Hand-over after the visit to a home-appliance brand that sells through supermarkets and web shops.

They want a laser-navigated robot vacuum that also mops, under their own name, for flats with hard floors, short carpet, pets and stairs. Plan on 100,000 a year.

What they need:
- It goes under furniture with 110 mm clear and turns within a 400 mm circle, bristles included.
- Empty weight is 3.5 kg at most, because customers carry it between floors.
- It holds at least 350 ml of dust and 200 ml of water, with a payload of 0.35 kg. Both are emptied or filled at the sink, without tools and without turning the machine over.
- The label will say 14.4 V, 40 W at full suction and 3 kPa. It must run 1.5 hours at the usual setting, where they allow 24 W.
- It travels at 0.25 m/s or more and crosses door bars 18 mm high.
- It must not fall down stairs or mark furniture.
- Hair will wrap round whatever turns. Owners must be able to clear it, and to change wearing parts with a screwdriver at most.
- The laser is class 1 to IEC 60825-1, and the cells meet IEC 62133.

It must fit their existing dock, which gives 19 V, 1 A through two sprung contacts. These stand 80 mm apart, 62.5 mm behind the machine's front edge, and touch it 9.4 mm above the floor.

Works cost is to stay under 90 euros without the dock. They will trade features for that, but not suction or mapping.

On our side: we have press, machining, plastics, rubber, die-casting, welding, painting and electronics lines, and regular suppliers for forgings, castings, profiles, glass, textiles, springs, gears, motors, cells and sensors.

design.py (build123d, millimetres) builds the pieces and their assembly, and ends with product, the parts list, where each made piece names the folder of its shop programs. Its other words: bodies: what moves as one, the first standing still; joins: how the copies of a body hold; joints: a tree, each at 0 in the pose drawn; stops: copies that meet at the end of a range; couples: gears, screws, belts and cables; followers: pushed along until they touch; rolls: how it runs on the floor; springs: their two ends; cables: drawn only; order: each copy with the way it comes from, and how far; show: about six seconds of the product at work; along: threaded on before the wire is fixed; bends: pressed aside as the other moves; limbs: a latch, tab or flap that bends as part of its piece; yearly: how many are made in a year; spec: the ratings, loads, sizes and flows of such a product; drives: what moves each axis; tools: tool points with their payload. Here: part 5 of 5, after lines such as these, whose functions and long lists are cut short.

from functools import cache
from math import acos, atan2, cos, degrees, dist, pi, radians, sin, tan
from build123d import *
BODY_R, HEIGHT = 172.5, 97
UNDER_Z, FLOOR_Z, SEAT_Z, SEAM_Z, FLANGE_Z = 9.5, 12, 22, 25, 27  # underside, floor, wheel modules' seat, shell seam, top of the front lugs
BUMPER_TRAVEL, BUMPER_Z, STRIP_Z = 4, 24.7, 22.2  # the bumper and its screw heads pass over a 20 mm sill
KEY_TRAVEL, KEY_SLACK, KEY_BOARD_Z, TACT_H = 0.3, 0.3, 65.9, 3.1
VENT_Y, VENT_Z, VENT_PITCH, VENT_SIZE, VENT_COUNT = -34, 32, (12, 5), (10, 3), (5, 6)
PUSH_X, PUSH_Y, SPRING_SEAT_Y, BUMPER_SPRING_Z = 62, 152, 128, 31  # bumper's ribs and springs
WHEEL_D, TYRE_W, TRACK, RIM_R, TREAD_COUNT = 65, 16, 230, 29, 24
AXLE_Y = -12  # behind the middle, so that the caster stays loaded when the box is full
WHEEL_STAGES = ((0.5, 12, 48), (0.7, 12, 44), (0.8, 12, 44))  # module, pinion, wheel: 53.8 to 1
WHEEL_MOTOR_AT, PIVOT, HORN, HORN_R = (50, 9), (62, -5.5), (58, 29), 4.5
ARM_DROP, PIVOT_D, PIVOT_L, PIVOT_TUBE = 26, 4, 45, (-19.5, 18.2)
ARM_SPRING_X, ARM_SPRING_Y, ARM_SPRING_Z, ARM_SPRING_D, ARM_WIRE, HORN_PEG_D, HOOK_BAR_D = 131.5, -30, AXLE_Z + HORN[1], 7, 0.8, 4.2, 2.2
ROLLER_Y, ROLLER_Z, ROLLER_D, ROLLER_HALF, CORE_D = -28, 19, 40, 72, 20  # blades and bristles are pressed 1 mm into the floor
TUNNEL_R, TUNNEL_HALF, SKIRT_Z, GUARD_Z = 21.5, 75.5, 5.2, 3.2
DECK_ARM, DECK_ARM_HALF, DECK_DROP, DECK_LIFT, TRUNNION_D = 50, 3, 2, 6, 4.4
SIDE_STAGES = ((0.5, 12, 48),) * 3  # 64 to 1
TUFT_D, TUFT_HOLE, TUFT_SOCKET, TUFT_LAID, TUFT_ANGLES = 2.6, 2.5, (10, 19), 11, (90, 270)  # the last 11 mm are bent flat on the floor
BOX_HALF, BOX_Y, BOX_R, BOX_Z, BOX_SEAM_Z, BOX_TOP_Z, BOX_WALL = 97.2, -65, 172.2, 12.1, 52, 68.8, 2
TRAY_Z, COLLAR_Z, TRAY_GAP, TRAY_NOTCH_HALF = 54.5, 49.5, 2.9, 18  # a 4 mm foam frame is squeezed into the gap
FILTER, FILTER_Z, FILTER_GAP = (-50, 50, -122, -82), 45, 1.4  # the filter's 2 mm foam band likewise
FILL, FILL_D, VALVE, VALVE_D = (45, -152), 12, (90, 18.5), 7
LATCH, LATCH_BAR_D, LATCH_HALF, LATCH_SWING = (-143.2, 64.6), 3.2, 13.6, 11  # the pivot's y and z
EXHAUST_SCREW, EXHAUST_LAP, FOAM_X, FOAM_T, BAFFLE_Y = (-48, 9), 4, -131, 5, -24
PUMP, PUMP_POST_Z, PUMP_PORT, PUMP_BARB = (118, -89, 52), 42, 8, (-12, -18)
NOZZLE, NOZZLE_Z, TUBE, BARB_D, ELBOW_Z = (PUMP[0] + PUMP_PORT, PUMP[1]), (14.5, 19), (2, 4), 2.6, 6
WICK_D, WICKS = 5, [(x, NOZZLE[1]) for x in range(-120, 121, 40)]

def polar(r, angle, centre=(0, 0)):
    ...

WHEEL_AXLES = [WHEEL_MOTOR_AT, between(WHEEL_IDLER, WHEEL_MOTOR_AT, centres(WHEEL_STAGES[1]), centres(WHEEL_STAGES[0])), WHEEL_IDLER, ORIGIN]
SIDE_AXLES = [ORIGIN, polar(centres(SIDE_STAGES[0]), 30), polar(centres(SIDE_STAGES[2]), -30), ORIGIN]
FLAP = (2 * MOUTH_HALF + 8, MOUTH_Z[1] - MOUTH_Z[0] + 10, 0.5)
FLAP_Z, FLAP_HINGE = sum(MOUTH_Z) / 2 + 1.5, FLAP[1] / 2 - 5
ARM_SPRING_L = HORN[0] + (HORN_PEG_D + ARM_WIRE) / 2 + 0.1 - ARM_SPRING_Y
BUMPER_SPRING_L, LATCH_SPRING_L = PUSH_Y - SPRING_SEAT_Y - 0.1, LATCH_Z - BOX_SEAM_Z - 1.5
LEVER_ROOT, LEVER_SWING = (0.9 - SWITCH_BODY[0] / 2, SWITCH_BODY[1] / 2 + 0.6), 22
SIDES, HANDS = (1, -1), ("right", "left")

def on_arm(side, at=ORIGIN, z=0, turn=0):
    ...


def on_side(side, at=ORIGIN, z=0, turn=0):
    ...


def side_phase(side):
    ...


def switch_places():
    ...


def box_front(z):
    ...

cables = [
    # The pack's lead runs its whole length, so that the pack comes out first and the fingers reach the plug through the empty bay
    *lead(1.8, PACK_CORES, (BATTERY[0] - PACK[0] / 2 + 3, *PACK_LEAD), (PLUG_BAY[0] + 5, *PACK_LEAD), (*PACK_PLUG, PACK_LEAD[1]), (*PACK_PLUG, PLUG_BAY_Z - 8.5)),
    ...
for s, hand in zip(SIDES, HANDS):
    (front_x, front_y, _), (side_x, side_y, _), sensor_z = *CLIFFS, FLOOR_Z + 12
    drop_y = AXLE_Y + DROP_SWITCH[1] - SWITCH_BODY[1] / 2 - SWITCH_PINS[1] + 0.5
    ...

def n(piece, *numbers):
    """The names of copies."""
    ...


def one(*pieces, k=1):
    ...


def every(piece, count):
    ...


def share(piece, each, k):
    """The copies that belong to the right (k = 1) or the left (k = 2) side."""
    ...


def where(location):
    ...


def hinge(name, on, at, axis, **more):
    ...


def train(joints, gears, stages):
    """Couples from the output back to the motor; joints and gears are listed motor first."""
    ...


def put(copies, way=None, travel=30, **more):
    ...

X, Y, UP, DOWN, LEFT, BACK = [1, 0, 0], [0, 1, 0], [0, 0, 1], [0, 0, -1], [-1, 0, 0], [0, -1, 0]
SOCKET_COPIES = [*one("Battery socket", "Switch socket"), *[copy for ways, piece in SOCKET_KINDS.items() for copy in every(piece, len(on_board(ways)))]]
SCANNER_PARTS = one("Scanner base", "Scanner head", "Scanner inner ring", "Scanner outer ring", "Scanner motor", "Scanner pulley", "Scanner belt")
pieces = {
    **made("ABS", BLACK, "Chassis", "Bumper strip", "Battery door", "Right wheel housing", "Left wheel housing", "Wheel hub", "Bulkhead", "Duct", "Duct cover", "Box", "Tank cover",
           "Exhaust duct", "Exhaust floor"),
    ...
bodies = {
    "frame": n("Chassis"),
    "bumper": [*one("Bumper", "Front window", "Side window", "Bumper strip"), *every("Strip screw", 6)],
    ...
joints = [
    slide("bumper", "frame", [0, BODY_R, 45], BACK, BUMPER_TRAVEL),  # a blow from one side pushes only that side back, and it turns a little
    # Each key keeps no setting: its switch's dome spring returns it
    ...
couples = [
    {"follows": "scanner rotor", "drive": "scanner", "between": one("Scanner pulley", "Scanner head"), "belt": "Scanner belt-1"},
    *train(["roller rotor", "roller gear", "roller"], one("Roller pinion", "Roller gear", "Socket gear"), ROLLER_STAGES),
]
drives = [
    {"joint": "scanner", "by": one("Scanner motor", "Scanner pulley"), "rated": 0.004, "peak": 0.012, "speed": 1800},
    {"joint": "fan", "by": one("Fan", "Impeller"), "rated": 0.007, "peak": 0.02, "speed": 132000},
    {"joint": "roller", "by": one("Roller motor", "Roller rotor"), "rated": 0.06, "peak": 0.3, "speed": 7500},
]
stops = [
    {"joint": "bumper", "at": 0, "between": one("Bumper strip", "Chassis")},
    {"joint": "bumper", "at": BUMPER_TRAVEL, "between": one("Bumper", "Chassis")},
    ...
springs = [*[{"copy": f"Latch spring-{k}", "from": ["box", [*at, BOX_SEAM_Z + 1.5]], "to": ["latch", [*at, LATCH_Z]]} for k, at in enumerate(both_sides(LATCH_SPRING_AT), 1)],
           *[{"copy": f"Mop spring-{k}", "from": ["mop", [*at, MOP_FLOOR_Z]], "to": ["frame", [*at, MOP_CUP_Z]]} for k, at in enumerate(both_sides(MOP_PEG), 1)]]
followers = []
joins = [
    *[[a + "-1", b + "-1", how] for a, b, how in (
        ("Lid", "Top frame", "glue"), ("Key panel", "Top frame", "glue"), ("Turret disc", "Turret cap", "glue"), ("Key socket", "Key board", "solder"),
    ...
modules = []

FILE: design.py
for k, (s, hand) in enumerate(zip(SIDES, HANDS), 1):
    arm, cover, housing = one(f"{hand.title()} arm", f"{hand.title()} arm cover", f"{hand.title()} wheel housing")
    outward, inward = [s, 0, 0], [-s, 0, 0]
    wheel_train = [f"{hand} {part}" for part in ("wheel rotor", "first gear", "second gear", "wheel")]
    side_train = [f"{hand} side {part}" for part in ("rotor", "first gear", "second gear", "brush")]
    side_pins = n("Gear pin", 4 + 2 * k, 5 + 2 * k)
    bodies |= {
        f"{hand} arm": [arm, cover, *one("Wheel motor", "Axle outer ring", "Bush", k=k), *share("Arm screw", 3, k), *share("Motor screw", 2, k), *share("Gear pin", 2, k)],
        **dict(zip(wheel_train, (one("Wheel rotor", "Motor pinion", k=k), n("First gear", k), n("Second gear", k), one("Axle gear", "Axle inner ring", "Wheel hub", "Tyre", "Wheel screw", k=k)))),
        **dict(zip(side_train, ([*n("Side rotor", k), *n("Motor pinion", k + 2)], n("Side gear", 2 * k - 1), n("Side gear", 2 * k),
                                [*one("Side output gear", "Side brush hub", "Brush screw", "Felt washer", k=k), *share("Bristle tuft", 2, k)]))),
    }
    joints += [hinge(f"{hand} arm", "frame", where(on_arm(s, PIVOT)), X, range=[0, ARM_DROP], lifted=True),
               *[hinge(name, f"{hand} arm", where(on_arm(s, at, -1 - TYRE_W / 2)), X) for name, at in zip(wheel_train, WHEEL_AXLES)],
               *[hinge(name, "frame", where(on_side(s, at)), [0, 0, s]) for name, at in zip(side_train, SIDE_AXLES)]]
    couples += [*train(wheel_train, one("Motor pinion", "First gear", "Second gear", "Axle gear", k=k), WHEEL_STAGES),
                *train(side_train, [*n("Motor pinion", k + 2), *share("Side gear", 2, k), *n("Side output gear", k)], SIDE_STAGES)]
    drives += [{"joint": f"{hand} wheel", "by": one("Wheel motor", "Wheel rotor", k=k), "rated": 0.24, "peak": 0.8, "speed": 525},
               {"joint": f"{hand} side brush", "by": one("Side motor", "Side rotor", k=k), "rated": 0.04, "peak": 0.2, "speed": 780}]
    stops += [{"joint": f"{hand} arm", "at": at, "between": [arm, housing]} for at in (0, ARM_DROP)]
    springs += [{"copy": f"Arm spring-{k}", "from": ["frame", [s * ARM_SPRING_X, AXLE_Y + ARM_SPRING_Y, ARM_SPRING_Z]],
                 "to": [f"{hand} arm", [s * ARM_SPRING_X, AXLE_Y + ARM_SPRING_Y + ARM_SPRING_L, ARM_SPRING_Z]]},
                {"copy": f"Bumper spring-{k}", "from": ["frame", [s * PUSH_X, SPRING_SEAT_Y, BUMPER_SPRING_Z]], "to": ["bumper", [s * PUSH_X, SPRING_SEAT_Y + BUMPER_SPRING_L, BUMPER_SPRING_Z]]}]
    for name, number, presser in ((f"{hand} bump lever", k, "Bumper-1"), (f"{hand} drop lever", k + 2, arm)):
        bodies[name] = n("Switch lever", number)
        joints.append(hinge(name, "frame", where(switch_places()[number - 1] * Pos(*LEVER_ROOT)), [0, 0, -s], range=[0, LEVER_SWING]))
        followers.append({"joint": name, "between": [f"Switch lever-{number}", presser], "toward": -1})
    joins += [[f"Pivot pin-{k}", housing, "press"], [f"Axle outer ring-{k}", arm, "press"], [*one("Axle inner ring", "Axle gear", k=k), "press"],
              [*one("Motor pinion", "Wheel rotor", k=k), "press"], [f"Motor pinion-{k + 2}", f"Side rotor-{k}", "press"], [*one("Tyre", "Wheel hub", k=k), "overmould"],
              [f"Bush-{k}", cover, "press"], [f"Side bush-{k}", f"Side gearcase-{k}", "press"],
              *[[pin, arm, "press"] for pin in share("Gear pin", 2, k)], *[[pin, f"Side gearcase-{k}", "press"] for pin in side_pins],
              *[[tuft, f"Side brush hub-{k}", "press"] for tuft in share("Bristle tuft", 2, k)], [f"Tact switch-{k}", "Key board-1", "solder"],
              [f"Charging pad-{k}", "Chassis-1", "glue"]]
    modules += [
        {"group": f"{hand} wheel", "steps": [put(n("Wheel hub", k)), put(n("Tyre", k), inward)]},
        {"group": f"{hand} arm cover", "steps": [put([cover]), put(n("Bush", k), inward)]},
        {"group": f"{hand} arm", "steps": [
            put([arm]), put(one("Axle outer ring", "Axle inner ring", k=k), outward), put(one("Wheel motor", "Wheel rotor", k=k), inward), put(share("Motor screw", 2, k), outward),
            put(n("Motor pinion", k), outward), put(share("Gear pin", 2, k), outward), put(n("Axle gear", k), outward, 35), put(n("First gear", k), outward), put(n("Second gear", k), outward),
            put([f"@{hand} arm cover"], outward), put(share("Arm screw", 3, k), outward), put([f"@{hand} wheel"], inward), put(n("Wheel screw", k), inward)]},
        {"group": f"{hand} wheel module", "steps": [
            put([housing]), put(one("Lever switch", "Switch lever", k=k + 2), DOWN, 45), put(share("Switch screw", 2, k), DOWN, 45),
            put([f"@{hand} arm"], path=[[0, -5.5, -0.5], [0, 0, -50]]), put(n("Pivot pin", k), outward, 50), put(n("Arm spring", k), UP)]},
        {"group": f"{hand} side motor", "steps": [
            put(n("Side cover", k)), put(one("Side motor", "Side rotor", k=k), UP), put(share("Motor screw", 2, k + 2), DOWN), put(n("Motor pinion", k + 2), DOWN)]},
        {"group": f"{hand} side drive", "steps": [
            put(n("Side gearcase", k)), put(n("Side bush", k), UP), put(side_pins, UP), put(n("Side output gear", k), UP), put(n("Side gear", 2 * k), UP), put(n("Side gear", 2 * k - 1), UP)]},
        {"group": f"{hand} side brush", "steps": [
            put(n("Side brush hub", k)),
            *[put([tuft], [*polar(1, 90 + 90 * s + side_phase(s)[3] + a), 0], 15) for a, tuft in zip(TUFT_ANGLES, share("Bristle tuft", 2, k))]]},
    ]

order = [
    *modules,
    {"group": "caster", "steps": [put(n("Caster fork")), put(n("Caster stem"), DOWN, 45), put(n("Caster wheel"), DOWN), put(n("Caster pin"), X, 40)]},
    {"group": "bearing cap", "steps": [put(n("Bearing cap")), put(one("Idle outer ring", "Idle inner ring"), X)]},
    {"group": "roller", "steps": [
        put(n("Roller tube")), put(n("Roller drive end"), X), put([*every("Roller blade", 2), *every("Bristle row", 2)], LEFT, 150),
        put(n("Roller idle end"), LEFT), put(["@bearing cap"], LEFT)]},
    {"group": "roller drive", "steps": [
        put(n("Roller gearcase")), put(one("Socket outer ring", "Socket inner ring"), X), put(one("Roller motor", "Roller rotor"), LEFT), put(every("Roller motor screw", 2), X),
        put(n("Roller pinion"), X), put(n("Gear pin", 5), X), put(n("Socket gear"), X), put(n("Roller gear"), X), put(n("Roller cover"), X), put(every("Roller cover screw", 3), X)]},
    {"group": "guard", "steps": [put(n("Brush guard")), put(n("Scraper"), Y, 10)]},
    {"group": "deck", "steps": [put(n("Brush deck")), put(["@roller"], DOWN, 45), put(["@roller drive"], X, 50), put(every("Gearcase screw", 2), X), put(["@guard"], DOWN)]},
    {"group": "bulkhead", "steps": [put(n("Bulkhead")), put(n("Water elbow"), Y), put(n("Suction tube"), X), put(n("Cable clip", 2), Y), put(n("Hall switch"), Y)]},
    {"group": "exhaust", "steps": [put(n("Exhaust floor")), put(n("Exhaust duct"), UP)]},
    {"group": "duct", "steps": [put(n("Duct")), put(n("Duct cover"), UP)]},
    {"group": "fan", "steps": [put([*one("Fan", "Impeller"), *every("Fan grommet", 3), *every("Fan sleeve", 3)]), put(["@exhaust"], BACK), put(n("Fan gasket"), UP)]},
    {"group": "main board", "steps": [put(n("Main board")), put(SOCKET_COPIES, UP), *[put(one("Lever switch", "Switch lever", k=k), UP) for k in (1, 2)]]},
    {"group": "key board", "steps": [put(n("Key board")), *[put(one("Tact switch", "Tact plunger", k=k), UP) for k in (1, 2)], put(n("Key socket"), UP)]},
    {"group": "top", "steps": [
        put(n("Top frame")), put(n("Lid"), UP), put(n("Key panel"), UP), put(n("Turret cap"), UP), put(n("Turret disc"), UP), put(every("Turret screw", 4), DOWN),
        put(every("Key", 2), DOWN), put(["@key board"], DOWN), put(every("Key board screw", 2), DOWN), put(SCANNER_PARTS, DOWN, 80), put(every("Scanner screw", 3), DOWN)]},
    {"group": "bumper", "steps": [put(n("Bumper")), put(n("Front window"), BACK), put(n("Side window"), LEFT)]},
    {"group": "filter", "steps": [
        put(n("Filter tray")), put(n("Magnet"), UP), put(n("Filter lid"), UP), put(n("Tray gasket"), DOWN), put(one("Filter", "Filter seal"), DOWN), put(n("Filter mesh"), DOWN)]},
    {"group": "box", "steps": [
        put(n("Box")), put(n("Inlet flap"), path=[[0, -5, 0], [0, 0, 45]]), put(n("Tank valve"), Y), put(n("Tank cover"), UP), put(n("Fill plug"), UP), put(every("Latch spring", 2), UP),
        put(n("Box latch"), UP), put(n("Latch screw"), UP), put(["@filter"], UP)]},
    {"group": "mop", "steps": [put(n("Mop plate")), put(every("Wick", len(WICKS)), UP), put(n("Magnet", 2), UP), put(every("Mop spring", 2), UP), put(n("Hook tape"), DOWN), put(n("Mop cloth"), DOWN)]},
    put(n("Chassis")),
    put(every("Charging pad", 2), DOWN), put(n("Power switch"), DOWN), put(n("Pack socket"), DOWN, 40), put(every("Cliff sensor", 4), UP, 70), put(n("Speaker"), UP, 70),
    put(["@caster"], DOWN, 45), put(n("Stem clip"), LEFT, 10), put(n("Delivery tube"), UP), put(n("Hall switch", 2), UP, 70),
    *[put([f"@{hand} wheel module"], UP, 80) for hand in HANDS], put(every("Housing screw", 6), UP, 60), put(n("Wall sensor"), UP, 60), put(n("Sensor screw"), UP, 60),
    *[put([f"@{hand} side {part}"], UP, 70) for hand in HANDS for part in ("drive", "motor")], put(every("Side screw", 4), UP, 60),
    put(["@deck"], UP, 80), put(every("Saddle screw", 2), UP, 60), put(["@bulkhead"], UP, 70), put(n("Throat"), BACK),
    put(n("Pump"), UP, 45), put(every("Pump screw", 2), UP), put(n("Cable clip"), LEFT, 10), put(n("Exhaust foam"), UP, 70),
    put(["@fan"], UP, 70), put([*every("Fan screw", 3), *n("Exhaust screw")], UP, 50), put(["@duct"], UP), put(every("Duct screw", 2), UP), put(n("Duct gasket"), BACK),
    put(every("Bumper spring", 2), Y), put(["@main board"], UP), put(every("Board screw", 4), UP), put(["@box"], BACK, 120),
    put(["@top"], UP, 70), put(every("Frame screw", 8), DOWN, 70), put(["@bumper"], Y, 180), put(n("Bumper strip"), DOWN), put(every("Strip screw", 6), DOWN),
    put(n("Battery pad"), DOWN, 50), put(n("Battery"), DOWN, 50), put(n("Battery door"), DOWN), put(every("Door screw", 2), DOWN),
    put(every("Felt washer", 2), DOWN), *[put([f"@{hand} side brush"], DOWN) for hand in HANDS], put(every("Brush screw", 2), DOWN),
    put(["@mop"], DOWN),
]


def cleaning(step, **more):
    return {"scanner": 540 * step, "fan": 1440 * step, "roller": 720 * step, "right side brush": 360 * step, "left side brush": 360 * step, **more}


product = {
    "name": "Laser robot vacuum and mop",
    "yearly": 100000,
    "pieces": pieces, "bodies": bodies, "joins": joins, "joints": joints, "couples": couples, "drives": drives, "stops": stops, "springs": springs,
    "followers": followers,
    "bends": [["Throat-1", "Brush deck-1"]],  # the throat is bonded to the deck's spigot as well as to the bulkhead
    "limbs": [{"name": "flap", "of": "Inlet flap-1", "box": [[-FLAP[0] / 2 - 1, -FLAP[1] / 2 - 1, -1], [FLAP[0] / 2 + 1, FLAP_HINGE, 2]],
               "at": [0, box_front(FLAP_Z) - BOX_WALL - FLAP[2], FLAP_Z + FLAP_HINGE], "axis": LEFT, "range": [0, 60]}],
    "rolls": {"along": Y, "wheels": [["right wheel", "Tyre-1"], ["left wheel", "Tyre-2"], ["caster wheel", "Caster wheel-1"]]},
    "tools": [{"on": "Box-1", "at": [0, -120, 35], "payload_kg": 0.35}],
    "cables": cables,
    "order": order,
    "show": [
        {"move": {"power key": KEY_TRAVEL}, "seconds": 0.3},
        {"move": cleaning(1, **{"power key": 0}), "seconds": 1, "steady": True},
        {"move": cleaning(3, roll=300, deck=DECK_LIFT / 2), "seconds": 2, "steady": True},
        {"move": cleaning(3.3, roll=304, bumper=BUMPER_TRAVEL, deck=0), "seconds": 0.3, "steady": True},
        {"move": cleaning(5, roll=120, bumper=0), "seconds": 1.5, "steady": True},
        {"move": {"latch": LATCH_SWING}, "seconds": 0.3},
        {"move": {"box": 90}, "seconds": 0.8},
    ],
    "spec": {"size": [2 * BODY_R, 2 * BODY_R, HEIGHT], "grams": 3000,
             "volts": 14.4, "watts": 40, "run_hours": 1.5,  # 40 W at full suction; 24 W and 1.5 hours at the usual setting
             "flows": [  # air: floor to filter, filter through the blower to the exhaust foam, foam to the vents; water: tank to pump, pump to the mop's gutter
                 {"of": "air", "bar": 0.03, "in": [0, ROLLER_Y, SKIRT_Z + 2], "out": [0, sum(FILTER[2:]) / 2, FILTER_Z - 8], "open": {"flap": 60}},
                 {"of": "air", "bar": 0.03, "in": [12, sum(FILTER[2:]) / 2, TRAY_Z + 6], "out": [FOAM_X + FOAM_T + 4, -75, 45]},
                 {"of": "air", "bar": 0.003, "in": [FOAM_X - 4, -75, 45], "out": [-166.5, VENT_Y - VENT_PITCH[0], VENT_Z + 2 * VENT_PITCH[1]]},
                 {"of": "water", "bar": 0.1, "in": [VALVE[0], -90, VALVE[1]], "out": [PUMP[0] - PUMP_PORT, PUMP[1], PUMP[2] + PUMP_BARB[1] - 1]},
                 {"of": "water", "bar": 0.1, "in": [*NOZZLE, PUMP[2] + PUMP_BARB[1] - 1], "out": [*NOZZLE, UNDER_Z - 1]}]},
}
